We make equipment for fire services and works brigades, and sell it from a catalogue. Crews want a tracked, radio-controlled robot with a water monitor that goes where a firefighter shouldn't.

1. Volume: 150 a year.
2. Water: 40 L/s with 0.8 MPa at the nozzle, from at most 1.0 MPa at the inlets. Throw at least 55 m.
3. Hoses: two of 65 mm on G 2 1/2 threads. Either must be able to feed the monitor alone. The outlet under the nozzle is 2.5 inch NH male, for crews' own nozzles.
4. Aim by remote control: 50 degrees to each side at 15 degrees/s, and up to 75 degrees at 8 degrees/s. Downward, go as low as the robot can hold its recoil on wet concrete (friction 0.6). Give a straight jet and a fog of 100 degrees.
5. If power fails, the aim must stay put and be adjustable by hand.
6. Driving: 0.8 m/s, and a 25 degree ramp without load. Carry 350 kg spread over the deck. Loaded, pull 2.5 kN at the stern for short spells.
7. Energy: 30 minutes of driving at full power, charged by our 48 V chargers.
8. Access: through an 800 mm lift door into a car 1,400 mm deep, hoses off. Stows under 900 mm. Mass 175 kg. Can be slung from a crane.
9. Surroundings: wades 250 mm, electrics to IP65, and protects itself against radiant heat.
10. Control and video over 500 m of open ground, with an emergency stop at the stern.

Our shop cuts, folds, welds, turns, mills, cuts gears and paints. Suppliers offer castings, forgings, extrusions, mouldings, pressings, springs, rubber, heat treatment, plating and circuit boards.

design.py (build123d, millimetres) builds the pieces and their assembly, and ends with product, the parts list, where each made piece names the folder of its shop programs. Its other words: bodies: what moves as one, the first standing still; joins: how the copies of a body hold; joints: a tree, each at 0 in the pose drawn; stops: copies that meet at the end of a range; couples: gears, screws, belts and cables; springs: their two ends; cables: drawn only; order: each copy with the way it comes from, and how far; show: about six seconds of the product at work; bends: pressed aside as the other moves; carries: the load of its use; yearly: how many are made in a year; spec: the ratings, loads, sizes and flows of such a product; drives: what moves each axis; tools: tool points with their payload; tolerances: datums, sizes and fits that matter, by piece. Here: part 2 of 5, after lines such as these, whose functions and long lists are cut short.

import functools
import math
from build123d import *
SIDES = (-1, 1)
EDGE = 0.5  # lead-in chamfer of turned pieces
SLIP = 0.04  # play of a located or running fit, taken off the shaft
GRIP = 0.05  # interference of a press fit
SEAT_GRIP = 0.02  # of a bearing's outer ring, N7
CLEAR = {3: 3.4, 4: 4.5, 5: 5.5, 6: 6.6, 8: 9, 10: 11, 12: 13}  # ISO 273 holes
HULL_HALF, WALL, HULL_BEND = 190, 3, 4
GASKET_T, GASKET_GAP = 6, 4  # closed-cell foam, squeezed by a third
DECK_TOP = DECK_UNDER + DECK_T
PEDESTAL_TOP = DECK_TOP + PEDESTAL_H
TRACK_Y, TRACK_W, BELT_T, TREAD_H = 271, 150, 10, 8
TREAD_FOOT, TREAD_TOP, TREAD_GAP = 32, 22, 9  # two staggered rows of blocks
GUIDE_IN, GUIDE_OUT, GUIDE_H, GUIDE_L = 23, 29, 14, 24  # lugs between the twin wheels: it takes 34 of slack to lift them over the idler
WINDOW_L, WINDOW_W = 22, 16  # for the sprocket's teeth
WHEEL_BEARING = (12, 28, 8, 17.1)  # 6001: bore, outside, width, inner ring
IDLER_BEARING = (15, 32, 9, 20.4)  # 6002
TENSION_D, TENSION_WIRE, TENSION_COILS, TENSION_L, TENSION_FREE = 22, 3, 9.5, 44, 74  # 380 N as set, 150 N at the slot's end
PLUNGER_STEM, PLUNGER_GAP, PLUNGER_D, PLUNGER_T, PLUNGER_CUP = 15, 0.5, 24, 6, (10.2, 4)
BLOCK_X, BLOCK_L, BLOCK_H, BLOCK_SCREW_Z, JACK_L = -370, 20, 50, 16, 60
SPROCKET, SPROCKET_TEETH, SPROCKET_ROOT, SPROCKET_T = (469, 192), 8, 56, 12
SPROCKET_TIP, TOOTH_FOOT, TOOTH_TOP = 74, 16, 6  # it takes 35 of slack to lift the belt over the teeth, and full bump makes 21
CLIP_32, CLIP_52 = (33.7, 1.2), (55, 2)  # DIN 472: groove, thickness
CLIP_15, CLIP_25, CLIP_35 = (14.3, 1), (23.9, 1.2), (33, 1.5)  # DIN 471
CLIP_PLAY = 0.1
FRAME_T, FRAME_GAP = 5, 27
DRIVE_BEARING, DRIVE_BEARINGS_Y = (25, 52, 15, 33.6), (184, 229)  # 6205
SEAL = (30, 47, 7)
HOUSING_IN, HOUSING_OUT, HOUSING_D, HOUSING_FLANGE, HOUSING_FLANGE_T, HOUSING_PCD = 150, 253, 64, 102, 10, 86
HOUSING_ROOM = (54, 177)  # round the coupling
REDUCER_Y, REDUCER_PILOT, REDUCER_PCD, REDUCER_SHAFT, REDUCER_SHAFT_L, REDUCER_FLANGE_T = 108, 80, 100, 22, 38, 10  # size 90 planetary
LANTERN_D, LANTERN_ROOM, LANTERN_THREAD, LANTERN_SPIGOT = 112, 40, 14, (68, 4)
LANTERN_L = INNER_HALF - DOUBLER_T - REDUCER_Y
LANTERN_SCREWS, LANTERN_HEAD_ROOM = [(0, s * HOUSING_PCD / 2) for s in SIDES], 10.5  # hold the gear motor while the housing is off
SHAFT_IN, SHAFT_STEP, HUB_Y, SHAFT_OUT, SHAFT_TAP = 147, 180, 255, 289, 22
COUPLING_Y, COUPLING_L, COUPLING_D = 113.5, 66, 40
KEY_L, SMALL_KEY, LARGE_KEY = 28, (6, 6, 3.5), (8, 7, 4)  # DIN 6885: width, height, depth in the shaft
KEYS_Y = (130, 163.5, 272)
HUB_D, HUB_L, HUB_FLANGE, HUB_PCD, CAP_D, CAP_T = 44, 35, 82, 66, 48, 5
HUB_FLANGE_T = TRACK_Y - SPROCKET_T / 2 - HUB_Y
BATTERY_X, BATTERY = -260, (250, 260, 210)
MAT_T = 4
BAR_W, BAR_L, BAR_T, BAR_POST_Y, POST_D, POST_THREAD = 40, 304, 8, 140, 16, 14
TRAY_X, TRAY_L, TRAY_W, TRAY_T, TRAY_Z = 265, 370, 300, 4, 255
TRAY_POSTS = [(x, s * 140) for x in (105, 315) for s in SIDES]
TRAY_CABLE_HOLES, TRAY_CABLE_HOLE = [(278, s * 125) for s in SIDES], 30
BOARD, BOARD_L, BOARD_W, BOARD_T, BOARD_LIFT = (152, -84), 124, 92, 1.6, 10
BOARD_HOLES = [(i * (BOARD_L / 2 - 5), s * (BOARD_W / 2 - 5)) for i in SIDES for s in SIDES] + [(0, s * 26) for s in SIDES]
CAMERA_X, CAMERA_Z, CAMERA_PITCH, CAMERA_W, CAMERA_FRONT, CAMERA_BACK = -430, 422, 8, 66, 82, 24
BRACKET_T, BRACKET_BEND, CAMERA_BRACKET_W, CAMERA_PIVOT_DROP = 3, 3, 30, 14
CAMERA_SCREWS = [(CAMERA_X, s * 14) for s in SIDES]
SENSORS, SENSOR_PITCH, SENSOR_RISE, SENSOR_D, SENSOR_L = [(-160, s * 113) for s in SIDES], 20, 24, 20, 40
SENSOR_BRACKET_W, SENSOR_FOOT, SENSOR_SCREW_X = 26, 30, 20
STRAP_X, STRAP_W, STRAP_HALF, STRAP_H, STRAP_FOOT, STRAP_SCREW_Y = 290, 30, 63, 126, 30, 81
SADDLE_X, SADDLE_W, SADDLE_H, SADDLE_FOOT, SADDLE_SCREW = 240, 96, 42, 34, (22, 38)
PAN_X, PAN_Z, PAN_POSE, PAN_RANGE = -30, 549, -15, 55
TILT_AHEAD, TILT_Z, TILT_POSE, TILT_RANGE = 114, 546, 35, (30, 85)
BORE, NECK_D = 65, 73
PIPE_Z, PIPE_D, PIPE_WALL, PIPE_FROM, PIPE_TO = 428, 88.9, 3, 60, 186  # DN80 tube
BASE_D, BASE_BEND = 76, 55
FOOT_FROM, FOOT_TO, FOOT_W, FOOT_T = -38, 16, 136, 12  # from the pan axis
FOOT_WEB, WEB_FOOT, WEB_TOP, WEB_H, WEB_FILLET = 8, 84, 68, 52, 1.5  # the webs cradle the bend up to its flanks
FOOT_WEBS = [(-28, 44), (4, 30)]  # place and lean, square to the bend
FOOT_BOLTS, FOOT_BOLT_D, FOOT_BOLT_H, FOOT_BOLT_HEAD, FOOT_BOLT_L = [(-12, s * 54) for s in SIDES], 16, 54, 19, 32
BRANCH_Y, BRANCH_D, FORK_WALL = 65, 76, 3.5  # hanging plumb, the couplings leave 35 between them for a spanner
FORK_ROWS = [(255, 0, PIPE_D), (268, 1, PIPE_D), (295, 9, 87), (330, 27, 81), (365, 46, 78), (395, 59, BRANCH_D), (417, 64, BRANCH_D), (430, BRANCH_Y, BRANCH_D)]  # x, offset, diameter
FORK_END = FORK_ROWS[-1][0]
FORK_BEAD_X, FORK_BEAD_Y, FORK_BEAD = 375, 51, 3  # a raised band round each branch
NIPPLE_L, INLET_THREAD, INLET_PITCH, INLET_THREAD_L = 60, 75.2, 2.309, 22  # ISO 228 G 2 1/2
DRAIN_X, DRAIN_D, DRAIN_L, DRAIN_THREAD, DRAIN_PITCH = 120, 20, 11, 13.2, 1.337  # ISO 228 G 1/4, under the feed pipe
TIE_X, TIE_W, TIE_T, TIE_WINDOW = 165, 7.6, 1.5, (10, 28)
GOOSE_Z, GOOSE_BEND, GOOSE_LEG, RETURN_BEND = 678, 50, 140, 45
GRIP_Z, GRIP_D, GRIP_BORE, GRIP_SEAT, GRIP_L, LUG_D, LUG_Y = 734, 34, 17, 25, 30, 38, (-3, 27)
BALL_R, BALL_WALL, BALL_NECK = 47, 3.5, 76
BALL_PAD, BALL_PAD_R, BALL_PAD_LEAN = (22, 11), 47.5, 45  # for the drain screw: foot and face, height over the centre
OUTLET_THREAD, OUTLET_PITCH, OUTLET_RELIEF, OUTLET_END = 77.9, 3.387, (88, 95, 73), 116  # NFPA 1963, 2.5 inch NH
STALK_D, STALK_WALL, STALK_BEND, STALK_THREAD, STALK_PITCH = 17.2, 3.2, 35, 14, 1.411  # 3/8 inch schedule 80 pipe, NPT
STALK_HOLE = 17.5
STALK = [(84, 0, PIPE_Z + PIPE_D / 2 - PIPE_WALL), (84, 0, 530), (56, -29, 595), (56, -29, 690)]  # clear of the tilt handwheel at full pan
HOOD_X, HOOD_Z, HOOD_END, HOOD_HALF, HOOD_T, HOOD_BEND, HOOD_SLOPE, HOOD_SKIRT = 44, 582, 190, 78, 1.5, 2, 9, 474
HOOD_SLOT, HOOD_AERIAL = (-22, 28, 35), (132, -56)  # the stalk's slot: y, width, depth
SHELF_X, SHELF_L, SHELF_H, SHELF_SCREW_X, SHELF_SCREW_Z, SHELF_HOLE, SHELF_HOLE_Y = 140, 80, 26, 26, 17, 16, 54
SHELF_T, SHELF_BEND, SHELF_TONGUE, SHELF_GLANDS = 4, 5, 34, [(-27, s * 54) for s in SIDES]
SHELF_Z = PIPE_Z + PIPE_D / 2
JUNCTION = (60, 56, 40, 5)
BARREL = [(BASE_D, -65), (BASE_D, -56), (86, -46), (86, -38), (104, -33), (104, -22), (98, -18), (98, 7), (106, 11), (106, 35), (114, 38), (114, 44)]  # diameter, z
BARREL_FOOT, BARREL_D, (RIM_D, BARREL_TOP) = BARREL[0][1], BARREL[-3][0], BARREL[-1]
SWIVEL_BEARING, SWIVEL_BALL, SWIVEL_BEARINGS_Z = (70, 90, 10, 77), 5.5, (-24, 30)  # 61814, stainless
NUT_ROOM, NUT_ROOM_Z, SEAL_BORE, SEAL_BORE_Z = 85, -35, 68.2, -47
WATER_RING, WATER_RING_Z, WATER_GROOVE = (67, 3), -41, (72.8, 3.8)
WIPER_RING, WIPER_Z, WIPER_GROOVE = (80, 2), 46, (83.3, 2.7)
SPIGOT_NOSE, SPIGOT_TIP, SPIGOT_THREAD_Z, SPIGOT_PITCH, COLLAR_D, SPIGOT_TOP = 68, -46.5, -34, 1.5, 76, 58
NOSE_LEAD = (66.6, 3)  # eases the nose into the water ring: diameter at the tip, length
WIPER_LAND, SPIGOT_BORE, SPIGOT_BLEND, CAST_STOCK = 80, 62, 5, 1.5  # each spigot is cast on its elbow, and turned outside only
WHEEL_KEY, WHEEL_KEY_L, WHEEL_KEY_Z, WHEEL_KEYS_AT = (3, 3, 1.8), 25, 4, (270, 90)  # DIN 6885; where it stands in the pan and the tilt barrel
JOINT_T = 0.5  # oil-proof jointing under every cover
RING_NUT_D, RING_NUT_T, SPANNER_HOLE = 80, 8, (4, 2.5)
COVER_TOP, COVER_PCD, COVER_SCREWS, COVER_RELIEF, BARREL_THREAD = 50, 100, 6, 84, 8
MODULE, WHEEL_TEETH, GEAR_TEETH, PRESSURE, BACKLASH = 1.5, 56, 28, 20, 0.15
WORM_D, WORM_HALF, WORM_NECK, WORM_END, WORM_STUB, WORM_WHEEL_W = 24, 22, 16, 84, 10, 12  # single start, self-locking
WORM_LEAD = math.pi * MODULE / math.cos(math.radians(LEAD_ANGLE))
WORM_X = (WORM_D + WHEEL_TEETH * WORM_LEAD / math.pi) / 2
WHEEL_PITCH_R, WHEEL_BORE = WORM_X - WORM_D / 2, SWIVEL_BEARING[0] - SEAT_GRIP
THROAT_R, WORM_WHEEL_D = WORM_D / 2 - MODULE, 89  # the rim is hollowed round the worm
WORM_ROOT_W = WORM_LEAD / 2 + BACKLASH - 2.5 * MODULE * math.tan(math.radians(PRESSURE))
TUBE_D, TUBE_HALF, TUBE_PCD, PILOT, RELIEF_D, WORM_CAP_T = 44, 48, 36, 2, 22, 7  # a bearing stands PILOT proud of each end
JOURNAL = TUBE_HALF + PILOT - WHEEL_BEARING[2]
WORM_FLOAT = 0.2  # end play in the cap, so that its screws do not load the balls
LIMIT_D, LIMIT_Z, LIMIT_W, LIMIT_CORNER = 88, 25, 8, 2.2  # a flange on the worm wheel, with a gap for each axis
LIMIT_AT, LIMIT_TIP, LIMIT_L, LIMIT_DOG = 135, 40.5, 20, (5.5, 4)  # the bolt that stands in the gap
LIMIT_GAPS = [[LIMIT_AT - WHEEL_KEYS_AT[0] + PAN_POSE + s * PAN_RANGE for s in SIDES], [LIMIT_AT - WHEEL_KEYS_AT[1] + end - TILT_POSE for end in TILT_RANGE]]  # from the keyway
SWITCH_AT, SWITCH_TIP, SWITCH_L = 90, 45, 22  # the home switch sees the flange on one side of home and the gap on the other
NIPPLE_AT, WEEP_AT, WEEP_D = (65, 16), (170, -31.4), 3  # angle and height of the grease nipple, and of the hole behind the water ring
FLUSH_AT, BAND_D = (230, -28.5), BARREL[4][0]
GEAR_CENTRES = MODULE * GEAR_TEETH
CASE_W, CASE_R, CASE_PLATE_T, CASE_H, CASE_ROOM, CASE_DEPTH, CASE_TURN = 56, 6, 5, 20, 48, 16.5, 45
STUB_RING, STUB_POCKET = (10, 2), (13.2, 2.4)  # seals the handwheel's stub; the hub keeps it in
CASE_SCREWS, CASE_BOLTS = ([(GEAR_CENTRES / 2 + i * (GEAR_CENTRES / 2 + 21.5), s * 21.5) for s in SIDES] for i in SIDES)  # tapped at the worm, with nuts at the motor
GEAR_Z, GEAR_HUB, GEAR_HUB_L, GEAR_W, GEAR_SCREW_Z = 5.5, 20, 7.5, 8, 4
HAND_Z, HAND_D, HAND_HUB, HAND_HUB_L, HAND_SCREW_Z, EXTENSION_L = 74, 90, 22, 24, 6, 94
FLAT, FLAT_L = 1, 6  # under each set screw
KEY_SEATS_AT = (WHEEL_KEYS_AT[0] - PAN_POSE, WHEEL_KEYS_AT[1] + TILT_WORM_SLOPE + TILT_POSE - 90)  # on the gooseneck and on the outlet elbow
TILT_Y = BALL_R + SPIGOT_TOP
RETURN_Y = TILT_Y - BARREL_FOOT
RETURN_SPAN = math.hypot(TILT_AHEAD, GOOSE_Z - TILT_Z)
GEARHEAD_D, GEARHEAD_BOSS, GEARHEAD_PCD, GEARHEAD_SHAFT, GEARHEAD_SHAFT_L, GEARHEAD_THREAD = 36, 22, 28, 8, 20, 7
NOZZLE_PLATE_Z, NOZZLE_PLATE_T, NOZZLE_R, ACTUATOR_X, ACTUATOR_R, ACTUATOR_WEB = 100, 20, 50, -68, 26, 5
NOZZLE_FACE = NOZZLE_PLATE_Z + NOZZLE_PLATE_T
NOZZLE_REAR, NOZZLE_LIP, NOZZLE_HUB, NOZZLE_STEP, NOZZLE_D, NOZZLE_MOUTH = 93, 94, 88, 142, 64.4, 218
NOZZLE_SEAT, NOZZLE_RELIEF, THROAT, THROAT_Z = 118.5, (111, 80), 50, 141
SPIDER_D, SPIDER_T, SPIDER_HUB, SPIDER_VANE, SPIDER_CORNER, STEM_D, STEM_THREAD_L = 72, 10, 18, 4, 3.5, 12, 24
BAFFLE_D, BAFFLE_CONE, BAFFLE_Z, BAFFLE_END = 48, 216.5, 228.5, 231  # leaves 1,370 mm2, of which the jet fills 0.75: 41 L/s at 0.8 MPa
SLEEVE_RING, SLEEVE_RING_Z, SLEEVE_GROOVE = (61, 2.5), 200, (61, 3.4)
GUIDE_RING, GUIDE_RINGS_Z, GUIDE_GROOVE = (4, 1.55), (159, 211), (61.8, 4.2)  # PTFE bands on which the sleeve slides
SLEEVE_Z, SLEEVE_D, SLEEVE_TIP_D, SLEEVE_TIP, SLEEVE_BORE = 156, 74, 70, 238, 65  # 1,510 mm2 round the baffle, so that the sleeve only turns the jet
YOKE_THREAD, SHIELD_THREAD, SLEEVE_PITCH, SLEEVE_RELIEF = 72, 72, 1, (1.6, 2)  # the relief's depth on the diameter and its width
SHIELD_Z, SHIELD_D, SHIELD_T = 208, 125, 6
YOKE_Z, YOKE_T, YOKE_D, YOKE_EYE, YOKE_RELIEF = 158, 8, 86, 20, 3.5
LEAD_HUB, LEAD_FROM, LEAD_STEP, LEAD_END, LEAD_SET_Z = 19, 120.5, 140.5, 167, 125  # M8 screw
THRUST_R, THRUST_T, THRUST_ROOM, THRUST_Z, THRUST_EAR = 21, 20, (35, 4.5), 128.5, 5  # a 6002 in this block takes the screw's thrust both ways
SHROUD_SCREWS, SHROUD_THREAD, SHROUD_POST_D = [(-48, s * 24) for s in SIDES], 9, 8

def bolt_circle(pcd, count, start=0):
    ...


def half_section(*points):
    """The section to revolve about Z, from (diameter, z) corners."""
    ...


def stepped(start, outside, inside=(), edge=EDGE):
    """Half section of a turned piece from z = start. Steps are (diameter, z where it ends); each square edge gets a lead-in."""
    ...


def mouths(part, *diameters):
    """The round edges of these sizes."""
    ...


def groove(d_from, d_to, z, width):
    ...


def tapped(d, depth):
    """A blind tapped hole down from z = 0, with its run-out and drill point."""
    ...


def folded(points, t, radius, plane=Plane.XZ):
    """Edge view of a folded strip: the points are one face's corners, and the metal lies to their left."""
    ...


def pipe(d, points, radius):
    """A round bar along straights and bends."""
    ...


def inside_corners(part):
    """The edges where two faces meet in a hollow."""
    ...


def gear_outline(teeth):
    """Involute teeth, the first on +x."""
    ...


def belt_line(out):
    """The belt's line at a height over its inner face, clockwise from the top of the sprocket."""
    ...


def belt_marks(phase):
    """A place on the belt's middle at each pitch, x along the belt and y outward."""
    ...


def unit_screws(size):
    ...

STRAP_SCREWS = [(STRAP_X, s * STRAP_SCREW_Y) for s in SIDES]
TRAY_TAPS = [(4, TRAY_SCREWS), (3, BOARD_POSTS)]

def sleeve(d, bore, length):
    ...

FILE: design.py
def make_tension_plunger():
    """Between jack screw and spring. Its stem backs the carrier, so the track's pull cannot draw the idler in."""
    (cup, depth), top = PLUNGER_CUP, TENSION_L + PLUNGER_T
    with BuildPart() as plunger:
        revolve(stepped(PLUNGER_GAP, [(PLUNGER_STEM, TENSION_L), (PLUNGER_D, top)]), Axis.Z)
        with Locations((0, 0, top)):
            Hole(cup / 2, depth)
    return plunger.part


def make_tension_block():
    with BuildPart() as block:
        Box(BLOCK_L, BLOCK_H, FRAME_GAP)
        with Locations(*[(0, s * BLOCK_SCREW_Z) for s in SIDES]):
            Hole(8.5 / 2)
        with Locations(Plane.YZ):
            Hole(10 / 2)
    return block.part


def make_track():
    """Bought: rubber over steel cords and drive bars."""
    sink = BELT_T / 2 - 3
    tread = [(-TREAD_FOOT / 2, sink), (TREAD_FOOT / 2, sink), (TREAD_TOP / 2, BELT_T / 2 + TREAD_H + 1), (-TREAD_TOP / 2, BELT_T / 2 + TREAD_H + 1)]
    guide = [(GUIDE_L / 2, 0), (-GUIDE_L / 2, 0), (-GUIDE_L / 4, -BELT_T / 2 - GUIDE_H), (GUIDE_L / 4, -BELT_T / 2 - GUIDE_H)]
    with BuildPart() as track:
        with BuildSketch():
            add(Face(belt_line(BELT_T)))
            add(Face(belt_line(0)), mode=Mode.SUBTRACT)
        extrude(amount=TRACK_W / 2, both=True)
        for s in SIDES:
            with BuildSketch(Plane.XY.offset(s * TREAD_GAP)):
                with Locations(*belt_marks(0.5 + s / 4)):
                    Polygon(*tread, align=None)
                add(Face(belt_line(BELT_T + TREAD_H)), mode=Mode.INTERSECT)
            extrude(amount=s * (TRACK_W / 2 - TREAD_GAP - 1))
        with BuildSketch(Plane.XY.offset(GUIDE_IN), Plane.XY.offset(-GUIDE_OUT)):
            with Locations(*belt_marks(0.5)):
                Polygon(*guide, align=None)
        extrude(amount=GUIDE_OUT - GUIDE_IN)
        with BuildSketch():
            with Locations(*belt_marks(0)):
                Rectangle(WINDOW_L, 2 * BELT_T)
        extrude(amount=WINDOW_W / 2, both=True, mode=Mode.SUBTRACT)
    return track.part


# ---------------------------------------------------------------- Track drive
def keyseat(d, key, length=KEY_L):
    """The seat for a key that lies along Z on the +x side of a shaft."""
    with BuildPart() as seat:
        with BuildSketch(Plane.YZ.offset(d / 2 - key[2])):
            SlotOverall(length, key[0], rotation=90)
        extrude(amount=key[1])
    return seat.part


def keyway_top(d, key):
    return d / 2 + key[1] - key[2] + 0.3


def make_sprocket():
    with BuildPart() as sprocket:
        with BuildSketch() as flat:
            Circle(SPROCKET_ROOT)
            with PolarLocations(0, SPROCKET_TEETH):
                Polygon((SPROCKET_ROOT - 2, -TOOTH_FOOT / 2), (SPROCKET_TIP, -TOOTH_TOP / 2), (SPROCKET_TIP, TOOTH_TOP / 2), (SPROCKET_ROOT - 2, TOOTH_FOOT / 2), align=None)
            fillet(flat.vertices(), 2)
            Circle(HUB_D / 2 + 0.15, mode=Mode.SUBTRACT)
            with PolarLocations(HUB_PCD / 2, 6):
                Circle(CLEAR[8] / 2, mode=Mode.SUBTRACT)
        extrude(amount=SPROCKET_T)
    return sprocket.part


def make_sprocket_hub():
    d = DRIVE_BEARING[0]
    with BuildPart() as hub:
        revolve(stepped(0, [(HUB_FLANGE, HUB_FLANGE_T), (HUB_D, HUB_L)], [(d, HUB_L)]), Axis.Z)
        Box(keyway_top(d, LARGE_KEY), LARGE_KEY[0], HUB_L, align=(Align.MIN, Align.CENTER, Align.MIN), mode=Mode.SUBTRACT)
        with PolarLocations(HUB_PCD / 2, 6, 30):
            Hole(8 / 2)
    return hub.part


def make_hub_cap():
    with BuildPart() as cap:
        revolve(stepped(0, [(CAP_D, CAP_T)], [(CLEAR[10], CAP_T)]), Axis.Z)
    return cap.part


SHAFT_KEYS = [(REDUCER_SHAFT, SMALL_KEY, KEYS_Y[1]), (DRIVE_BEARING[0], LARGE_KEY, KEYS_Y[2])]
SHAFT_GROOVE = DRIVE_BEARINGS_Y[0] - CLIP_25[1] - CLIP_PLAY
HOUSING_GROOVE = DRIVE_BEARINGS_Y[0] - CLIP_52[1] - CLIP_PLAY
BEARINGS_END = DRIVE_BEARINGS_Y[1] + DRIVE_BEARING[2]


def make_sprocket_shaft():
    d = DRIVE_BEARING[0]
    with BuildPart() as shaft:
        revolve(stepped(SHAFT_IN, [(REDUCER_SHAFT - SLIP / 2, SHAFT_STEP), (d, BEARINGS_END), (SEAL[0], HUB_Y), (d - SLIP / 2, SHAFT_OUT)], edge=1), Axis.Z)
        revolve(groove(CLIP_25[0], d, SHAFT_GROOVE, CLIP_25[1] + CLIP_PLAY), Axis.Z, mode=Mode.SUBTRACT)
        for seat_d, key, z in SHAFT_KEYS:
            with Locations((0, 0, z)):
                add(keyseat(seat_d, key), mode=Mode.SUBTRACT)
        with Locations((0, 0, SHAFT_OUT)):
            add(tapped(10, SHAFT_TAP), mode=Mode.SUBTRACT)
    return shaft.part


def make_bearing_spacer():
    return sleeve(32, DRIVE_BEARING[0] + 0.2, DRIVE_BEARINGS_Y[1] - DRIVE_BEARINGS_Y[0] - DRIVE_BEARING[2])


def make_bearing_housing():
    """Its flange is bedded on the hull in sealant. Its long pilot enters the reducer flange before the shaft meets the coupling."""
    od = DRIVE_BEARING[1] - SEAT_GRIP
    with BuildPart() as housing:
        revolve(stepped(HOUSING_IN, [(HOUSING_D - SLIP, HULL_HALF), (HOUSING_FLANGE, HULL_HALF + HOUSING_FLANGE_T), (HOUSING_D, HOUSING_OUT)],
                        [HOUSING_ROOM, (od, BEARINGS_END), (SEAL[1], HOUSING_OUT)], 1), Axis.Z)
        revolve(groove(od, CLIP_52[0], HOUSING_GROOVE, CLIP_52[1] + CLIP_PLAY), Axis.Z, mode=Mode.SUBTRACT)
        with Locations((0, 0, HULL_HALF)), PolarLocations(HOUSING_PCD / 2, 6):
            Hole(CLEAR[8] / 2)
    return housing.part


def make_reducer_flange():
    spigot, spigot_l = LANTERN_SPIGOT
    end = LANTERN_L + spigot_l
    with BuildPart() as flange:
        revolve(stepped(0, [(LANTERN_D, LANTERN_L), (spigot, end)], [(REDUCER_PILOT, LANTERN_ROOM), (HOUSING_D, end)]), Axis.Z)
        with Locations((0, 0, LANTERN_L)):
            with PolarLocations(HOUSING_PCD / 2, 6):
                add(tapped(8, LANTERN_THREAD), mode=Mode.SUBTRACT)
            with Locations(*LANTERN_SCREWS):
                add(tapped(5, LANTERN_THREAD), mode=Mode.SUBTRACT)
        with Locations(Rot(180, 0, 0)), PolarLocations(REDUCER_PCD / 2, 4, 45):
            add(tapped(6, LANTERN_THREAD), mode=Mode.SUBTRACT)
    return flange.part


def make_coupling():
    with BuildPart() as coupling:
        revolve(stepped(0, [(COUPLING_D, COUPLING_L)], [(REDUCER_SHAFT, COUPLING_L)], 1), Axis.Z)
        Box(keyway_top(REDUCER_SHAFT, SMALL_KEY), SMALL_KEY[0], COUPLING_L, align=(Align.MIN, Align.CENTER, Align.MIN), mode=Mode.SUBTRACT)
    return coupling.part


# ---------------------------------------------------------------- Battery hold, tray and brackets
def make_battery_bar():
    with BuildPart() as bar:
        with BuildSketch():
            RectangleRounded(BAR_W, BAR_L, 5)
            with Locations(*[(0, s * BAR_POST_Y) for s in SIDES]):
                Circle(8 / 2, mode=Mode.SUBTRACT)
        extrude(amount=BAR_T)
    return bar.part


def mat(length, t):
    with BuildPart() as pad:
        with BuildSketch():
            RectangleRounded(length, BATTERY[1] - 10, 5)
        extrude(amount=t)
    return pad.part


def make_battery_mat():
    return mat(BATTERY[0] - 10, MAT_T)


def make_battery_pad():
    return mat(BAR_W, GASKET_T)


def make_tray():
    with BuildPart() as tray:
        with BuildSketch():
            with Locations((TRAY_X, 0)):
                RectangleRounded(TRAY_L, TRAY_W, 8)
            for d, places in [(CLEAR[6], TRAY_POSTS), (TRAY_CABLE_HOLE, TRAY_CABLE_HOLES)] + TRAY_TAPS:
                with Locations(*places):
                    Circle(d / 2, mode=Mode.SUBTRACT)
        extrude(amount=TRAY_T)
    return tray.part


def make_control_board():
    with BuildPart() as board:
        with BuildSketch():
            Rectangle(BOARD_L, BOARD_W)
            with Locations(*BOARD_HOLES):
                Circle(3.2 / 2, mode=Mode.SUBTRACT)
        extrude(amount=BOARD_T)
    return board.part

CAMERA_PIVOT = CAMERA_Z - CAMERA_PIVOT_DROP - DECK_TOP


def make_camera_bracket():
    half, top = CAMERA_W / 2 + BRACKET_T, CAMERA_PIVOT + 10
    with BuildPart() as bracket:
        extrude(folded([(-half, top), (-half, 0), (half, 0), (half, top)], BRACKET_T, BRACKET_BEND, Plane.YZ), amount=CAMERA_BRACKET_W / 2, both=True)
        with Locations(*[(0, y) for _, y in CAMERA_SCREWS]):
            Hole(CLEAR[6] / 2)
        with Locations(Plane.XZ), Locations((0, CAMERA_PIVOT)):
            Hole(CLEAR[5] / 2)
    return bracket.part


SENSOR_SEAT = Rot(0, SENSOR_PITCH - 90, 0) * Pos(SENSOR_RISE, 0, 0)


def make_sensor_bracket():
    with BuildPart() as bracket:
        extrude(folded([(-SENSOR_FOOT, 0), (0, 0), polar(SENSOR_RISE + 13, 90 - SENSOR_PITCH)], BRACKET_T, BRACKET_BEND), amount=SENSOR_BRACKET_W / 2, both=True)
        with Locations((-SENSOR_SCREW_X, 0)):
            Hole(CLEAR[6] / 2)
        with Locations(SENSOR_SEAT):
            Cylinder(CLEAR[8] / 2, 4 * BRACKET_T, mode=Mode.SUBTRACT)
    return bracket.part


def make_camera_strap():
    half, toe, top = STRAP_HALF, STRAP_HALF + STRAP_FOOT, STRAP_H - BRACKET_T
    with BuildPart() as strap:
        extrude(folded([(-toe, 0), (-half, 0), (-half, top), (half, top), (half, 0), (toe, 0)], BRACKET_T, BRACKET_BEND, Plane.YZ), amount=STRAP_W / 2, both=True)
        with Locations(*[(0, y) for _, y in STRAP_SCREWS]):
            Hole(CLEAR[6] / 2)
        Hole(CLEAR[8] / 2)
    return strap.part


# ---------------------------------------------------------------- Feed pipe
def fork_bead():
    with BuildPart() as bead:
        Cylinder(BRANCH_D / 2 + FORK_BEAD, 2.5 * FORK_BEAD)
        fillet(bead.edges().filter_by(GeomType.CIRCLE), FORK_BEAD / 2)
    return bead.part


def fork_body(wall=0, past=0):
    """The Y-piece's outside, or with a wall its waterway, which runs past the open ends."""
    with BuildPart() as fork:
        for x, y, d in FORK_ROWS:
            with BuildSketch(Plane((x, y, 0), x_dir=(0, 0, 1), z_dir=(1, 0, 0))):
                Circle(d / 2 - wall)
        loft()
        split(bisect_by=Plane.XZ, keep=Keep.BOTTOM)
        mirror(about=Plane.XZ)
        with BuildSketch(Plane.YZ.offset(FORK_ROWS[0][0])):
            Circle(PIPE_D / 2 - wall)
        extrude(amount=PIPE_TO - FORK_ROWS[0][0] - past)
        if not wall:
            fillet(inside_corners(fork.part), 2)
            with Locations(*[Pos(FORK_BEAD_X, s * FORK_BEAD_Y) * Rot(0, 90, 0) for s in SIDES]):
                add(fork_bead())
        if past:
            with BuildSketch(Plane.YZ.offset(FORK_END)):
                with Locations(*[(s * BRANCH_Y, 0) for s in SIDES]):
                    Circle(BRANCH_D / 2 - wall)
            extrude(amount=past)
    return fork.part


def make_y_piece():
    with BuildPart() as fork:
        add(fork_body())
        add(fork_body(FORK_WALL, 1), mode=Mode.SUBTRACT)
    return fork.part


def make_inlet_nipple():
    end = NIPPLE_L + INLET_THREAD_L
    with BuildPart() as nipple:
        revolve(stepped(0, [(BRANCH_D, NIPPLE_L - 6), (INLET_THREAD, end)], [(BORE, end)]), Axis.Z)
    return nipple.part


def make_feed_pipe():
    with BuildPart() as tube:
        with BuildSketch(Plane.YZ.offset(PIPE_FROM)):
            Circle(PIPE_D / 2)
            Circle(PIPE_D / 2 - PIPE_WALL, mode=Mode.SUBTRACT)
        extrude(amount=PIPE_TO - PIPE_FROM)
        with Locations((STALK[0][0], 0, PIPE_D / 2)):
            Cylinder(STALK_HOLE / 2, 6 * PIPE_WALL, mode=Mode.SUBTRACT)  # feeds the cooling spray
        with Locations((DRAIN_X, 0, -PIPE_D / 2)):
            Cylinder(DRAIN_D / 2 + 0.15, 6 * PIPE_WALL, mode=Mode.SUBTRACT)
    return tube.part


def make_drain_boss():
    with BuildPart() as boss:
        revolve(groove(DRAIN_THREAD, DRAIN_D, 0, DRAIN_L), Axis.Z)
    return boss.part


def make_pipe_saddle():
    with BuildPart() as saddle:
        extrude(folded([(0, SADDLE_H), (0, 0), (SADDLE_FOOT, 0)], BRACKET_T, BRACKET_BEND), amount=SADDLE_W / 2, both=True)
        with Locations(Plane.YZ), Locations((0, PIPE_Z - DECK_TOP)):
            Hole(PIPE_D / 2)
        with Locations(*[(SADDLE_SCREW[0], s * SADDLE_SCREW[1]) for s in SIDES]):
            Hole(CLEAR[6] / 2)
    return saddle.part


BASE_RISE, BASE_END, BASE_SOLE = PAN_Z + BARREL_FOOT - PIPE_Z, PIPE_FROM - PAN_X, PEDESTAL_TOP - PIPE_Z


def base_body(d, end_d, past=0):
    """The base elbow's bend and flare, about the point where the pipe's axis meets the pan axis."""
    flare = BASE_BEND + 2
    with BuildPart() as body:
        add(pipe(d, [(0, 0, BASE_RISE + past), (0, 0, 0), (flare, 0, 0)], BASE_BEND))
        with BuildSketch():
            Polygon((flare, 0), (BASE_END + past, 0), (BASE_END + past, end_d / 2), (BASE_END - 4, end_d / 2), (flare, d / 2), align=None)
        revolve(axis=Axis.X)
    return body.part


def base_outside():
    top = BASE_SOLE + FOOT_T
    with BuildPart() as elbow:
        add(base_body(BASE_D, PIPE_D))
        with BuildSketch(Plane.XY.offset(BASE_SOLE)):
            with Locations(((FOOT_FROM + FOOT_TO) / 2, 0)):
                RectangleRounded(FOOT_TO - FOOT_FROM, FOOT_W, 10)
        extrude(amount=FOOT_T)
        for x, lean in FOOT_WEBS:
            with BuildSketch(Pos(x, 0, top) * Rot(0, lean, 0) * Plane.YZ.location):
                Polygon((-WEB_FOOT / 2, -5), (WEB_FOOT / 2, -5), (WEB_TOP / 2, WEB_H), (-WEB_TOP / 2, WEB_H), align=None)
            extrude(amount=FOOT_WEB / 2, both=True)
        fillet(inside_corners(elbow.part), WEB_FILLET)
    return elbow.part


def base_waterway(past):
    return base_body(BORE + 3, PIPE_D - 2 * PIPE_WALL - 1, past)


def make_base_elbow():
    with BuildPart() as elbow:
        add(base_outside())
        add(base_waterway(1), mode=Mode.SUBTRACT)
        with Locations(*[(x, y, BASE_SOLE) for x, y in FOOT_BOLTS]):
            Hole(CLEAR[10] / 2, 2 * FOOT_T)
    return elbow.part


def make_foot_bolt():
    with BuildPart() as bolt:
        revolve(stepped(-FOOT_BOLT_L, [(10, 0), (FOOT_BOLT_D, FOOT_BOLT_H - 6), (FOOT_BOLT_HEAD, FOOT_BOLT_H)], edge=1), Axis.Z)
        with Locations(Plane.YZ), Locations((0, FOOT_BOLT_H - 14)):
            Hole(6 / 2)  # for a tommy bar
    return bolt.part


def make_spray_stalk():
    with BuildPart() as stalk:
        add(pipe(STALK_D, STALK, STALK_BEND))
        add(pipe(STALK_D - 2 * STALK_WALL, STALK, STALK_BEND), mode=Mode.SUBTRACT)
    return stalk.part


JUNCTION_SCREWS = [(0, x) for x, _ in unit_screws(JUNCTION)]
SHELF_HALF = HOOD_HALF - HOOD_T


def make_hood_shelf():
    """Its tongue is welded to the feed pipe round the spray stalk, as a reinforcing pad."""
    stalk_x = STALK[0][0] - SHELF_X
    with BuildPart() as shelf:
        extrude(folded([(-SHELF_HALF, SHELF_H), (-SHELF_HALF, 0), (SHELF_HALF, 0), (SHELF_HALF, SHELF_H)], SHELF_T, SHELF_BEND, Plane.YZ), amount=SHELF_L / 2, both=True)
        with BuildSketch():
            SlotCenterToCenter(-2 * stalk_x, SHELF_TONGUE)
            Rectangle(SHELF_L, SHELF_L, align=(Align.MIN, Align.CENTER), mode=Mode.SUBTRACT)
        extrude(amount=SHELF_T)
        with BuildSketch():
            with Locations((TIE_X - SHELF_X, 0)):
                RectangleRounded(*TIE_WINDOW, 2)
        extrude(amount=SHELF_T, mode=Mode.SUBTRACT)
        with Locations((stalk_x, 0)):
            Hole(STALK_HOLE / 2)
        with Locations(*SHELF_GLANDS):
            Hole(12.5 / 2)
        with Locations(*JUNCTION_SCREWS):
            Hole(4 / 2)
        with Locations((0, SHELF_HOLE_Y)):
            Hole(SHELF_HOLE / 2)  # the monitor's cable
        with Locations(Plane.XZ), Locations(*[(s * SHELF_SCREW_X, SHELF_SCREW_Z) for s in SIDES]):
            Hole(4 / 2)
    return shelf.part


HOOD = Pos(HOOD_X, 0, HOOD_Z) * Rot(0, HOOD_SLOPE, 0)
HOOD_SCREWS = [(SHELF_X + s * SHELF_SCREW_X, SHELF_Z + SHELF_SCREW_Z) for s in SIDES]


def make_hood():
    """Built with its sloping roof level: two sides and the back fold down from it."""
    def local(x, z):
        p = (HOOD.inverse() * Pos(x, 0, z)).position
        return p.X, p.Z

    roof = (HOOD_END - HOOD_X) / math.cos(math.radians(HOOD_SLOPE))
    fold, drop = HOOD_BEND + HOOD_T, HOOD_Z - HOOD_SKIRT
    side = [(0, 1), (0, -fold), local(HOOD_X, HOOD_SKIRT), local(HOOD_END - HOOD_T - 1, HOOD_SKIRT), (roof - fold, -fold), (roof - fold, 1)]
    with BuildPart() as hood:
        extrude(folded([(HOOD_HALF, -drop), (HOOD_HALF, 0), (-HOOD_HALF, 0), (-HOOD_HALF, -drop)], HOOD_T, HOOD_BEND, Plane.YZ), amount=2 * roof, both=True)
        with BuildSketch(Plane.XZ) as flank:
            Polygon(*side, align=None)
            fillet(flank.vertices().sort_by(Axis.Y)[:2], 6)
            with Locations(*[local(*p) for p in HOOD_SCREWS]):
                Circle(CLEAR[4] / 2, mode=Mode.SUBTRACT)
        extrude(amount=HOOD_HALF + 1, both=True, mode=Mode.INTERSECT)
        extrude(folded([local(HOOD_END, HOOD_SKIRT + 4), (roof, 0), (roof / 2, 0)], HOOD_T, HOOD_BEND), amount=HOOD_HALF - fold - 1, both=True)
        with BuildSketch():
            with Locations((0, HOOD_SLOT[0])):
                SlotOverall(2 * HOOD_SLOT[2], HOOD_SLOT[1])
            with Locations(HOOD_AERIAL):
                Circle(CLEAR[8] / 2)
        extrude(amount=-HOOD_T, mode=Mode.SUBTRACT)
    return hood.part


# ---------------------------------------------------------------- Swivels and worm drives
BARREL_BORES = [(BORE, SEAL_BORE_Z), (SEAL_BORE, NUT_ROOM_Z), (NUT_ROOM, SWIVEL_BEARINGS_Z[0]), (SWIVEL_BEARING[1] + SLIP / 2, BARREL_TOP)]
WORM = Plane((WORM_X, 0, 0), x_dir=(-1, 0, 0), z_dir=(0, -1, 0)).location  # z runs to the gear case, x to the wheel
FLIP = Rot(180, 0, 0)
TUBE_END = TUBE_HALF - JOINT_T


def round_barrel(angle, z, r):
    """A place on the barrel, its z pointing outward."""
    return Rot(0, 0, angle) * Pos(r, 0, z) * Rot(0, 90, 0)


# Holes through the barrel's wall: place, size, the wall there. The home switch has M8 x 1.
SWITCH_PORT, LIMIT_PORT, NIPPLE_PORT = ((round_barrel(*where, BARREL_D / 2), d, (BARREL_D - SWIVEL_BEARING[1]) / 2)
                                        for where, d in (((SWITCH_AT, LIMIT_Z), 8), ((LIMIT_AT, LIMIT_Z), 8), (NIPPLE_AT, 6)))
FLUSH_PORT, WEEP_PORT = ((round_barrel(*where, BAND_D / 2), d, (BAND_D - NUT_ROOM) / 2) for where, d in ((FLUSH_AT, 5), (WEEP_AT, WEEP_D)))


def barrel_outside(stock=0):
    with BuildPart() as barrel:
        revolve(half_section((0, BARREL_FOOT), *BARREL[:-1], (RIM_D, BARREL_TOP + stock), (0, BARREL_TOP + stock)), Axis.Z)
        fillet(inside_corners(barrel.part), 3)
        with Locations(WORM):
            Cylinder(TUBE_D / 2, 2 * (TUBE_END + stock))
    return barrel.part


def barrel_bores():
    with BuildPart() as barrel:
        revolve(stepped(BARREL_FOOT, [(BARREL_D + 10, BARREL_TOP)], BARREL_BORES), Axis.Z)
        revolve(groove(SEAL_BORE, WATER_GROOVE[0], WATER_RING_Z - WATER_GROOVE[1] / 2, WATER_GROOVE[1]), Axis.Z, mode=Mode.SUBTRACT)
    return barrel.part


def make_swivel_housing():
    with BuildPart() as room:
        revolve(half_section((0, BARREL_FOOT), (BARREL_D, BARREL_FOOT), (BARREL_D, BARREL_TOP), (0, BARREL_TOP)), Axis.Z)
        add(barrel_bores(), mode=Mode.SUBTRACT)
    with BuildPart() as housing:
        add(barrel_outside())
        add(room.part, mode=Mode.SUBTRACT)
        with Locations(WORM):
            Cylinder((WHEEL_BEARING[1] - SEAT_GRIP) / 2, 2 * TUBE_HALF, mode=Mode.SUBTRACT)
        chamfer(mouths(housing.part, WHEEL_BEARING[1] - SEAT_GRIP), EDGE)
        with Locations(WORM * Pos(0, 0, TUBE_END), WORM * FLIP * Pos(0, 0, TUBE_END)), PolarLocations(TUBE_PCD / 2, 4, 45):
            add(tapped(4, BARREL_THREAD), mode=Mode.SUBTRACT)
        with Locations((0, 0, BARREL_TOP)), PolarLocations(COVER_PCD / 2, COVER_SCREWS):
            add(tapped(4, BARREL_THREAD), mode=Mode.SUBTRACT)
        for place, d, wall in (SWITCH_PORT, LIMIT_PORT, NIPPLE_PORT, FLUSH_PORT, WEEP_PORT):
            with Locations(place):
                Cylinder(d / 2, 2 * (wall + 1), mode=Mode.SUBTRACT)
    return housing.part


COLLAR_Z = SWIVEL_BEARINGS_Z[1] + SWIVEL_BEARING[2]


def spigot():
    """The turned end of the gooseneck and of the outlet elbow: seal nose, thread, seat for bearings and wheel, collar and the wiper's land."""
    tip_d, lead = NOSE_LEAD
    with BuildPart() as end:
        revolve(stepped(SPIGOT_TIP + lead, [(SPIGOT_NOSE, SPIGOT_THREAD_Z), (SWIVEL_BEARING[0], COLLAR_Z), (COLLAR_D, COLLAR_Z + 1), (WIPER_LAND, SPIGOT_TOP + SPIGOT_BLEND)]), Axis.Z)
        revolve(half_section((0, SPIGOT_TIP), (tip_d, SPIGOT_TIP), (SPIGOT_NOSE, SPIGOT_TIP + lead), (SPIGOT_NOSE, SPIGOT_THREAD_Z), (0, SPIGOT_THREAD_Z)), Axis.Z)
    return end.part


def cast_land():
    """The band on a casting's neck from which collar and land are turned."""
    d = WIPER_LAND + 2 * CAST_STOCK
    return turned((0, COLLAR_Z - SPIGOT_BLEND), (NECK_D, COLLAR_Z - SPIGOT_BLEND), (d, COLLAR_Z), (d, SPIGOT_TOP - SPIGOT_BLEND), (NECK_D, SPIGOT_TOP), (0, SPIGOT_TOP))


def spigot_core(past):
    """The waterway through a spigot; it widens into the elbow's."""
    return turned((0, SPIGOT_TIP - past), (SPIGOT_BORE, SPIGOT_TIP - past), (SPIGOT_BORE, SWIVEL_BEARINGS_Z[1]), (BORE, COVER_TOP), (BORE, SPIGOT_TOP), (0, SPIGOT_TOP))


def spigot_stock(key_at):
    """What lathe and mill take off a casting to leave its spigot and key seat."""
    with BuildPart() as stock:
        revolve(groove(0, RIM_D, SPIGOT_TIP - 2 * CAST_STOCK, SPIGOT_TOP - SPIGOT_TIP + 2 * CAST_STOCK), Axis.Z)
        add(spigot(), mode=Mode.SUBTRACT)
        with Locations(Pos(0, 0, WHEEL_KEY_Z) * Rot(0, 0, key_at)):
            add(keyseat(SWIVEL_BEARING[0], WHEEL_KEY, WHEEL_KEY_L))
    return stock.part


def make_swivel_cover():
    bore = WIPER_LAND + 0.4
    with BuildPart() as cover:
        revolve(stepped(COLLAR_Z, [(SWIVEL_BEARING[1] - 0.15, BARREL_TOP + JOINT_T), (RIM_D, COVER_TOP)], [(COVER_RELIEF, COLLAR_Z + 1), (bore, COVER_TOP)]), Axis.Z)
        revolve(groove(bore, WIPER_GROOVE[0], WIPER_Z - WIPER_GROOVE[1] / 2, WIPER_GROOVE[1]), Axis.Z, mode=Mode.SUBTRACT)
        with Locations((0, 0, COVER_TOP)), PolarLocations(COVER_PCD / 2, COVER_SCREWS):
            Hole(CLEAR[4] / 2)
    return cover.part


def ring_gasket(d, bore, hole, places):
    with BuildPart() as gasket:
        with BuildSketch():
            Circle(d / 2)
            Circle(bore / 2, mode=Mode.SUBTRACT)
            with Locations(*places):
                Circle(hole / 2, mode=Mode.SUBTRACT)
        extrude(amount=JOINT_T)
    return gasket.part


def make_cover_gasket():
    return ring_gasket(RIM_D, SWIVEL_BEARING[1] + 0.4, CLEAR[4], bolt_circle(COVER_PCD, COVER_SCREWS))


def make_tube_gasket():
    return ring_gasket(TUBE_D, WHEEL_BEARING[1] + 0.4, CLEAR[4], bolt_circle(TUBE_PCD, 4, 45))


def make_motor_gasket():
    return ring_gasket(GEARHEAD_D, GEARHEAD_BOSS + 0.4, CLEAR[3], bolt_circle(GEARHEAD_PCD, 4, 45))


def make_ring_nut():
    with BuildPart() as nut:
        revolve(stepped(-RING_NUT_T, [(RING_NUT_D, 0)], [(SWIVEL_BEARING[0], 0)], 0), Axis.Z)
        with PolarLocations(RING_NUT_D / 2, 4), Locations(Pos(0, 0, -RING_NUT_T / 2) * Rot(0, 90, 0)):
            Cylinder(SPANNER_HOLE[0] / 2, 2 * SPANNER_HOLE[1], mode=Mode.SUBTRACT)
    return nut.part


def worm_wheel_blank():
    start, end = SWIVEL_BEARINGS_Z[0] + SWIVEL_BEARING[2], SWIVEL_BEARINGS_Z[1]
    with BuildPart() as blank:
        revolve(stepped(start, [(COLLAR_D, -WORM_WHEEL_W / 2), (WORM_WHEEL_D, WORM_WHEEL_W / 2), (COLLAR_D, LIMIT_Z - LIMIT_W / 2),
                                (LIMIT_D, LIMIT_Z + LIMIT_W / 2), (COLLAR_D, end)], [(WHEEL_BORE, end)], 0), Axis.Z)
        chamfer(mouths(blank.part, WHEEL_BORE), EDGE)
    return blank.part


def hobbed_flank(z, side):
    """One flank of a tooth gap at height z: its corner at the root, and three points at which the hob's thread touches it as hob and wheel roll together."""
    slope, rise = math.tan(math.radians(PRESSURE)), WORM_LEAD / (2 * math.pi)

    def on_hob(reach):
        return side * (WORM_LEAD / 4 + BACKLASH / 2 + (WORM_D / 2 - math.hypot(reach, z)) * slope) + rise * math.atan2(z, reach)

    def on_wheel(reach):
        r = math.hypot(reach, z)
        contact = (reach - WORM_D / 2) / (side * slope * reach / r + rise * z / r ** 2)
        return Vector(WORM_X - reach, contact).rotate(Axis.Z, math.degrees((on_hob(reach) - contact) / WHEEL_PITCH_R))

    root, foot = (math.sqrt((WORM_D / 2 + depth * MODULE) ** 2 - z ** 2) for depth in (1.25, 1))
    rim = WORM_X - WORM_WHEEL_D / 2
    return Vector(WORM_X - root, on_hob(root)), on_wheel(foot), on_wheel((foot + rim) / 2), on_wheel(rim)


def hobbed_gap():
    with BuildPart() as gap:
        for k in range(-2, 3):
            z = k * (WORM_WHEEL_W + EDGE) / 4
            left, right = (hobbed_flank(z, s) for s in SIDES)
            with BuildSketch(Plane.XY.offset(z)):
                with BuildLine():
                    Polyline(right[1], right[0], left[0], left[1])
                    ThreePointArc(*left[1:])
                    Line(left[-1], right[-1])
                    ThreePointArc(*right[:0:-1])
                make_face()
        loft()
    return gap.part


def limit_gap(start, end):
    """The room that the limit bolt's dog sweeps between two angles."""
    reach = LIMIT_D / 2 + 6
    with BuildSketch() as gap:
        Circle(reach)
        Circle(COLLAR_D / 2 + 0.2, mode=Mode.SUBTRACT)
        for angle, side in zip((start, end), SIDES):
            with Locations(Rot(0, 0, angle) * Pos(0, side * (reach + LIMIT_DOG[0] / 2))):
                Rectangle(4 * reach, 2 * reach, mode=Mode.SUBTRACT)
        fillet(gap.vertices(), LIMIT_CORNER)
    return gap.sketch


def make_worm_wheel():
    """Throated and plunge-hobbed, so that the worm bears along a line. Its hub spaces the two bearings, and the key clocks its two limit gaps: one for pan, one for tilt."""
    with BuildPart() as wheel:
        add(worm_wheel_blank())
        Torus(WORM_X, THROAT_R, mode=Mode.SUBTRACT)
        with PolarLocations(0, WHEEL_TEETH, 180 / WHEEL_TEETH):
            add(hobbed_gap(), mode=Mode.SUBTRACT)
        Box(keyway_top(SWIVEL_BEARING[0], WHEEL_KEY), WHEEL_KEY[0], 2 * COLLAR_Z, align=(Align.MIN, Align.CENTER, Align.CENTER), mode=Mode.SUBTRACT)
        for gap in LIMIT_GAPS:
            extrude(Pos(0, 0, LIMIT_Z) * limit_gap(*gap), amount=LIMIT_W / 2, both=True, mode=Mode.SUBTRACT)
    return wheel.part


WORM_FLATS = [(WHEEL_BEARING[0], TUBE_HALF + GEAR_Z + GEAR_SCREW_Z), (WORM_STUB, HAND_Z + HAND_SCREW_Z)]


def worm_blank():
    d = WHEEL_BEARING[0]
    with BuildPart() as blank:
        revolve(stepped(-TUBE_HALF - PILOT, [(d, -JOURNAL), (WORM_NECK, -WORM_HALF), (WORM_D + 2 * MODULE, WORM_HALF), (WORM_NECK, JOURNAL),
                                             (d, TUBE_HALF + GEAR_Z + GEAR_HUB_L + GEAR_W), (WORM_STUB - SLIP / 2, WORM_END)]), Axis.Z)
    return blank.part


def make_worm():
    root, depth = WORM_D / 2 - 1.25 * MODULE, 2.4 * MODULE
    mouth = WORM_ROOT_W / 2 + depth * math.tan(math.radians(PRESSURE))
    with BuildPart() as turn:
        with BuildLine() as path:
            Helix(WORM_LEAD, WORM_LEAD, WORM_D / 2)
        with BuildSketch(Plane.XZ):
            Polygon((root, -WORM_ROOT_W / 2), (root + depth, -mouth), (root + depth, mouth), (root, WORM_ROOT_W / 2), align=None)
        sweep(path=path.wire(), is_frenet=True)
    turns = math.ceil(WORM_HALF / WORM_LEAD + 0.5)
    with BuildPart() as worm:
        add(worm_blank(), rotation=(0, 0, 30))
        for k in range(-turns, turns):
            with Locations((0, 0, k * WORM_LEAD)):
                add(turn.part, mode=Mode.SUBTRACT)
        for d, z in WORM_FLATS:
            with Locations((d / 2, 0, z)):
                Box(2 * FLAT, d, FLAT_L, mode=Mode.SUBTRACT)
    return worm.part


def make_worm_cap():
    with BuildPart() as cap:
        revolve(stepped(0, [(TUBE_D, WORM_CAP_T)], [(WHEEL_BEARING[1], PILOT + WORM_FLOAT), (RELIEF_D, 2 * PILOT), (0, WORM_CAP_T)], 0), Axis.Z)
        chamfer(mouths(cap.part, TUBE_D) + mouths(cap.part, WHEEL_BEARING[1]).group_by(Axis.Z)[0], EDGE)
        with PolarLocations(TUBE_PCD / 2, 4, 45):
            Hole(CLEAR[4] / 2)
    return cap.part


def gear_blank(bore, d):
    with BuildPart() as blank:
        revolve(stepped(0, [(GEAR_HUB, GEAR_HUB_L), (d, GEAR_HUB_L + GEAR_W)], [(bore, GEAR_HUB_L + GEAR_W)], 0), Axis.Z)
        chamfer(mouths(blank.part, bore), EDGE)
    return blank.part


def spur_gear(bore):
    with BuildPart() as gear:
        with BuildSketch(Plane.XY.offset(GEAR_HUB_L)):
            add(gear_outline(GEAR_TEETH))
            Circle(GEAR_HUB / 2 - 2, mode=Mode.SUBTRACT)
        extrude(amount=GEAR_W)
        add(gear_blank(bore, GEAR_HUB + 2))
        with Locations(Pos(GEAR_HUB / 2, 0, GEAR_SCREW_Z) * Rot(0, 90, 0)):
            Cylinder(4 / 2, GEAR_HUB, mode=Mode.SUBTRACT)
    return gear.part


def make_motor_gear():
    return spur_gear(GEARHEAD_SHAFT)


def make_worm_gear():
    return spur_gear(WHEEL_BEARING[0])


def case_outline():
    with BuildSketch() as flat:
        with Locations((GEAR_CENTRES / 2, 0)):
            RectangleRounded(GEAR_CENTRES + CASE_W, CASE_W, CASE_R)
    return flat.sketch


def make_gear_plate():
    with BuildPart() as plate:
        extrude(case_outline(), amount=CASE_PLATE_T)
        with Locations(FLIP):
            CounterBoreHole(RELIEF_D / 2, WHEEL_BEARING[1] / 2, PILOT)
        with PolarLocations(TUBE_PCD / 2, 4):
            Hole(CLEAR[4] / 2)
        with Locations((GEAR_CENTRES, 0)):
            Hole(GEARHEAD_BOSS / 2)
            with PolarLocations(GEARHEAD_PCD / 2, 4, 45):
                Hole(CLEAR[3] / 2)
        with Locations(*CASE_SCREWS):
            Hole(4 / 2)
        with Locations(*CASE_BOLTS):
            Hole(CLEAR[4] / 2)
        chamfer(mouths(plate.part, WHEEL_BEARING[1], GEARHEAD_BOSS).group_by(Axis.Z)[0], EDGE)
    return plate.part


def case_wall():
    with BuildSketch() as wall:
        add(case_outline())
        with Locations((GEAR_CENTRES / 2, 0)):
            SlotCenterToCenter(GEAR_CENTRES, CASE_ROOM, mode=Mode.SUBTRACT)
    return wall.sketch


def make_gear_cover():
    with BuildPart() as cover:
        extrude(case_wall(), amount=CASE_DEPTH)
        extrude(Pos(0, 0, CASE_DEPTH) * case_outline(), amount=CASE_H - CASE_DEPTH)
        with Locations((0, 0, CASE_H)):
            CounterBoreHole((WORM_STUB + 0.4) / 2, STUB_POCKET[0] / 2, STUB_POCKET[1])
        with Locations(*CASE_SCREWS, *CASE_BOLTS):
            Hole(CLEAR[4] / 2)
    return cover.part


def make_case_gasket():
    with BuildPart() as gasket:
        extrude(case_wall(), amount=JOINT_T)
        with Locations(*CASE_SCREWS, *CASE_BOLTS):
            Hole(CLEAR[4] / 2)
    return gasket.part


SOCKET_DEPTH = WORM_END - HAND_Z + 2


def make_handwheel_shaft():
    """Carries the tilt handwheel out from under the gooseneck."""
    with BuildPart() as shaft:
        revolve(stepped(0, [(18, EXTENSION_L), (WORM_STUB - SLIP / 2, EXTENSION_L + WORM_END - HAND_Z)], [(WORM_STUB, SOCKET_DEPTH), (0, EXTENSION_L + WORM_END - HAND_Z)]), Axis.Z)
        with Locations(Pos(9, 0, HAND_SCREW_Z) * Rot(0, 90, 0)):
            Cylinder(4 / 2, 18, mode=Mode.SUBTRACT)
        with Locations((WORM_STUB / 2, 0, EXTENSION_L + HAND_SCREW_Z)):
            Box(2 * FLAT, WORM_STUB, FLAT_L, mode=Mode.SUBTRACT)
    return shaft.part


# ---------------------------------------------------------------- Gooseneck and outlet
NECK_RISE = GOOSE_Z - PAN_Z
GRIP_RISE = GRIP_Z - GOOSE_Z
GRIP_CLIP_Z = LUG_Y[0] - LUG_Y[1] - CLIP_25[1] - 0.5  # clear of the cast face


def neck_body(d, start, past=0):
    """From a height in the pan swivel, up and round to the leg's end."""
    return pipe(d, [(0, 0, start - NECK_RISE), (0, 0, 0), (0, GOOSE_LEG + past, 0)], GOOSE_BEND)


def neck_outside():
    with BuildPart() as neck:
        add(neck_body(NECK_D, SPIGOT_TIP - CAST_STOCK))
        with Locations((0, sum(LUG_Y) / 2, -10)):
            Cone(26, 13, GRIP_RISE - 2, align=(Align.CENTER, Align.CENTER, Align.MIN))
        with Locations(Pos(0, sum(LUG_Y) / 2, GRIP_RISE) * Rot(90, 0, 0)):
            Cylinder(LUG_D / 2, LUG_Y[1] - LUG_Y[0])
        fillet(inside_corners(neck.part), 2)
        with Locations((0, 0, -NECK_RISE)):
            add(cast_land())
    return neck.part


def neck_waterway(past):
    with BuildPart() as water:
        add(neck_body(BORE, SPIGOT_TOP, past))
        with Locations((0, 0, -NECK_RISE)):
            add(spigot_core(past))
    return water.part


def make_gooseneck():
    with BuildPart() as neck:
        add(neck_outside())
        add(neck_waterway(1), mode=Mode.SUBTRACT)
        with Locations((0, 0, -NECK_RISE)):
            add(spigot_stock(KEY_SEATS_AT[0]), mode=Mode.SUBTRACT)
        with Locations(Pos(0, 0, GRIP_RISE) * Rot(90, 0, 0)):
            Hole(GRIP_SEAT / 2)
    return neck.part


def make_lifting_grip():
    width = CLIP_25[1] + CLIP_PLAY
    with BuildPart() as grip:
        revolve(stepped(GRIP_CLIP_Z - 3, [(GRIP_SEAT + GRIP, 0), (GRIP_D, GRIP_L)], [(GRIP_BORE, GRIP_L)], 1), Axis.Z)
        revolve(groove(CLIP_25[0], GRIP_D, GRIP_CLIP_Z, width), Axis.Z, mode=Mode.SUBTRACT)
    return grip.part

def return_body(d, past=0):
    reach = RETURN_BEND + 1
    return pipe(d, [(0, GOOSE_LEG - RETURN_Y - past, 0), (0, reach, 0), (RETURN_SPAN, reach, 0), (RETURN_SPAN, -past, 0)], RETURN_BEND)


def make_return_bend():
    with BuildPart() as bend:
        add(return_body(NECK_D))
        add(return_body(BORE, 1), mode=Mode.SUBTRACT)
    return bend.part


BALL_DRAIN = Rot(0, 0, 90 + TILT_POSE) * Rot(0, BALL_PAD_LEAN, 0) * Pos(0, 0, BALL_PAD_R)


def ball_body(r, d, side_d, start, past=0):
    """A ball with one neck along the jet, on +x, and one along the tilt axis, on -z, from a height in the tilt swivel."""
    with BuildPart() as ball:
        Sphere(r, rotation=(90, 0, 0))
        for turn, size, length in ((Rot(0, 90, 0), d, BALL_R + past), (FLIP, side_d, TILT_Y - start)):
            with Locations(turn * Pos(0, 0, 20)):
                Cylinder(size / 2, length - 20, align=(Align.CENTER, Align.CENTER, Align.MIN))
    return ball.part


def outlet_outside():
    with BuildPart() as ball:
        add(ball_body(BALL_R - 0.5, BALL_NECK, NECK_D, SPIGOT_TIP - CAST_STOCK))
        fillet(inside_corners(ball.part), 4)
        with Locations((0, 0, -TILT_Y)):
            add(cast_land())
        with Locations(BALL_DRAIN):
            Cone(BALL_PAD[0] / 2, BALL_PAD[1] / 2, 3, align=(Align.CENTER, Align.CENTER, Align.MAX))
    return ball.part


def outlet_waterway(past):
    with BuildPart() as water:
        add(ball_body(BALL_R - 0.5 - BALL_WALL, BALL_NECK - 2 * BALL_WALL, BORE, SPIGOT_TOP, past))
        with Locations((0, 0, -TILT_Y)):
            add(spigot_core(past))
    return water.part


def make_outlet_elbow():
    with BuildPart() as elbow:
        add(outlet_outside())
        add(outlet_waterway(1), mode=Mode.SUBTRACT)
        with Locations((0, 0, -TILT_Y)):
            add(spigot_stock(KEY_SEATS_AT[1]), mode=Mode.SUBTRACT)
        with Locations(BALL_DRAIN):
            Hole(5 / 2, 2 * BALL_WALL)
    return elbow.part


def make_outlet_pipe():
    start, end, root = OUTLET_RELIEF
    with BuildPart() as tube:
        revolve(stepped(BALL_R, [(OUTLET_THREAD, OUTLET_END)], [(BORE, OUTLET_END)]), Axis.Z)
        revolve(groove(root, OUTLET_THREAD, start, end - start), Axis.Z, mode=Mode.SUBTRACT)
    return tube.part


# ---------------------------------------------------------------- Nozzle
SPIDER_Z = NOZZLE_SEAT + SPIDER_T


def make_nozzle_barrel():
    with BuildPart() as barrel:
        revolve(stepped(NOZZLE_REAR, [(NOZZLE_LIP, NOZZLE_PLATE_Z), (NOZZLE_HUB - SLIP, NOZZLE_STEP), (NOZZLE_D, NOZZLE_MOUTH)],
                        [(OUTLET_THREAD, NOZZLE_SEAT), (SPIDER_D, SPIDER_Z), (THROAT, NOZZLE_MOUTH)]), Axis.Z)
        revolve(half_section((0, SPIDER_Z), (BORE, SPIDER_Z), (THROAT, THROAT_Z), (0, THROAT_Z)), Axis.Z, mode=Mode.SUBTRACT)
        revolve(groove(OUTLET_THREAD, NOZZLE_RELIEF[1], NOZZLE_RELIEF[0], NOZZLE_SEAT - NOZZLE_RELIEF[0]), Axis.Z, mode=Mode.SUBTRACT)
        revolve(groove(SLEEVE_GROOVE[0], NOZZLE_D, SLEEVE_RING_Z - SLEEVE_GROOVE[1] / 2, SLEEVE_GROOVE[1]), Axis.Z, mode=Mode.SUBTRACT)
        for z in GUIDE_RINGS_Z:
            revolve(groove(GUIDE_GROOVE[0], NOZZLE_D, z, GUIDE_GROOVE[1]), Axis.Z, mode=Mode.SUBTRACT)
    return barrel.part


def make_spider():
    with BuildPart() as spider:
        revolve(stepped(0, [(SPIDER_D + GRIP, SPIDER_T)], [(CLEAR[8], SPIDER_T)]), Axis.Z)
        with BuildSketch() as windows:
            Circle(BORE / 2 - 1)
            Circle(SPIDER_HUB / 2, mode=Mode.SUBTRACT)
            with PolarLocations(BORE / 4, 3):
                Rectangle(BORE / 2, SPIDER_VANE, mode=Mode.SUBTRACT)
            fillet(windows.vertices(), SPIDER_CORNER)
        extrude(amount=SPIDER_T, mode=Mode.SUBTRACT)
    return spider.part


def make_baffle():
    start = SPIDER_Z - STEM_THREAD_L
    with BuildPart() as baffle:
        revolve(half_section((0, start), (6, start), (8, start + 1), (8, SPIDER_Z), (STEM_D, SPIDER_Z), (STEM_D, BAFFLE_CONE),
                             (BAFFLE_D, BAFFLE_Z), (BAFFLE_D, BAFFLE_END), (0, BAFFLE_END)), Axis.Z)
    return baffle.part


def make_pattern_sleeve():
    """Forward it gathers the baffle's cone of water into a jet; drawn back, it lets the cone out as a fog of 113 degrees."""
    depth, width = SLEEVE_RELIEF
    with BuildPart() as tube:
        revolve(stepped(SLEEVE_Z, [(YOKE_THREAD, YOKE_Z + YOKE_T), (SLEEVE_D, SHIELD_Z), (SHIELD_THREAD, SHIELD_Z + SHIELD_T + 1), (SLEEVE_TIP_D, SLEEVE_TIP)],
                        [(SLEEVE_BORE, SLEEVE_TIP)]), Axis.Z)
        for d, z in ((YOKE_THREAD, YOKE_Z + YOKE_T - width), (SHIELD_THREAD, SHIELD_Z)):
            revolve(groove(d - depth, d, z, width), Axis.Z, mode=Mode.SUBTRACT)
    return tube.part


def make_spray_shield():
    with BuildPart() as shield:
        revolve(stepped(0, [(SHIELD_D, SHIELD_T)], [(SHIELD_THREAD, SHIELD_T)], 0), Axis.Z)
        chamfer(mouths(shield.part, SHIELD_D), 1)
    return shield.part


def pear(r, small_r):
    """Two rounds, on the jet's axis and on the actuator's, and their tangents."""
    lean = 180 - math.degrees(math.acos((r - small_r) / -ACTUATOR_X))
    big, small = polar(r, lean), Vector(ACTUATOR_X, 0) + Vector(polar(small_r, lean))
    with BuildSketch() as outline:
        with BuildLine():
            ThreePointArc((big[0], -big[1]), (r, 0), big)
            Line(big, small)
            ThreePointArc(small, (ACTUATOR_X - small_r, 0), (small.X, -small.Y))
            Line((small.X, -small.Y), (big[0], -big[1]))
        make_face()
    return outline.sketch


def make_yoke():
    with BuildPart() as yoke:
        extrude(pear(YOKE_D / 2, YOKE_EYE / 2), amount=YOKE_T)
        with Locations((0, 0, YOKE_T)):
            CounterBoreHole(YOKE_THREAD / 2, YOKE_THREAD / 2 + 0.2, YOKE_RELIEF)
        with Locations((ACTUATOR_X, 0)):
            Hole(8 / 2)
        with Locations(*SHROUD_SCREWS):
            Hole(SHROUD_POST_D / 2 + 0.5)
    return yoke.part


LEAD_SOCKET = NOZZLE_FACE - ACTUATOR_WEB + GEARHEAD_SHAFT_L + 1
THRUST_TOP = THRUST_Z + IDLER_BEARING[2]
THRUST_GROOVE = THRUST_Z - CLIP_32[1] - CLIP_PLAY


def make_lead_screw():
    d = IDLER_BEARING[0]
    with BuildPart() as screw:
        revolve(stepped(LEAD_FROM, [(LEAD_HUB, THRUST_Z), (d, LEAD_STEP), (8, LEAD_END)], [(GEARHEAD_SHAFT, LEAD_SOCKET), (0, LEAD_END)]), Axis.Z)
        revolve(groove(CLIP_15[0], d, THRUST_TOP, CLIP_15[1] + CLIP_PLAY), Axis.Z, mode=Mode.SUBTRACT)
        with Locations(Pos(LEAD_HUB / 2, 0, LEAD_SET_Z) * Rot(0, 90, 0)):
            Cylinder(4 / 2, LEAD_HUB, mode=Mode.SUBTRACT)
    return screw.part
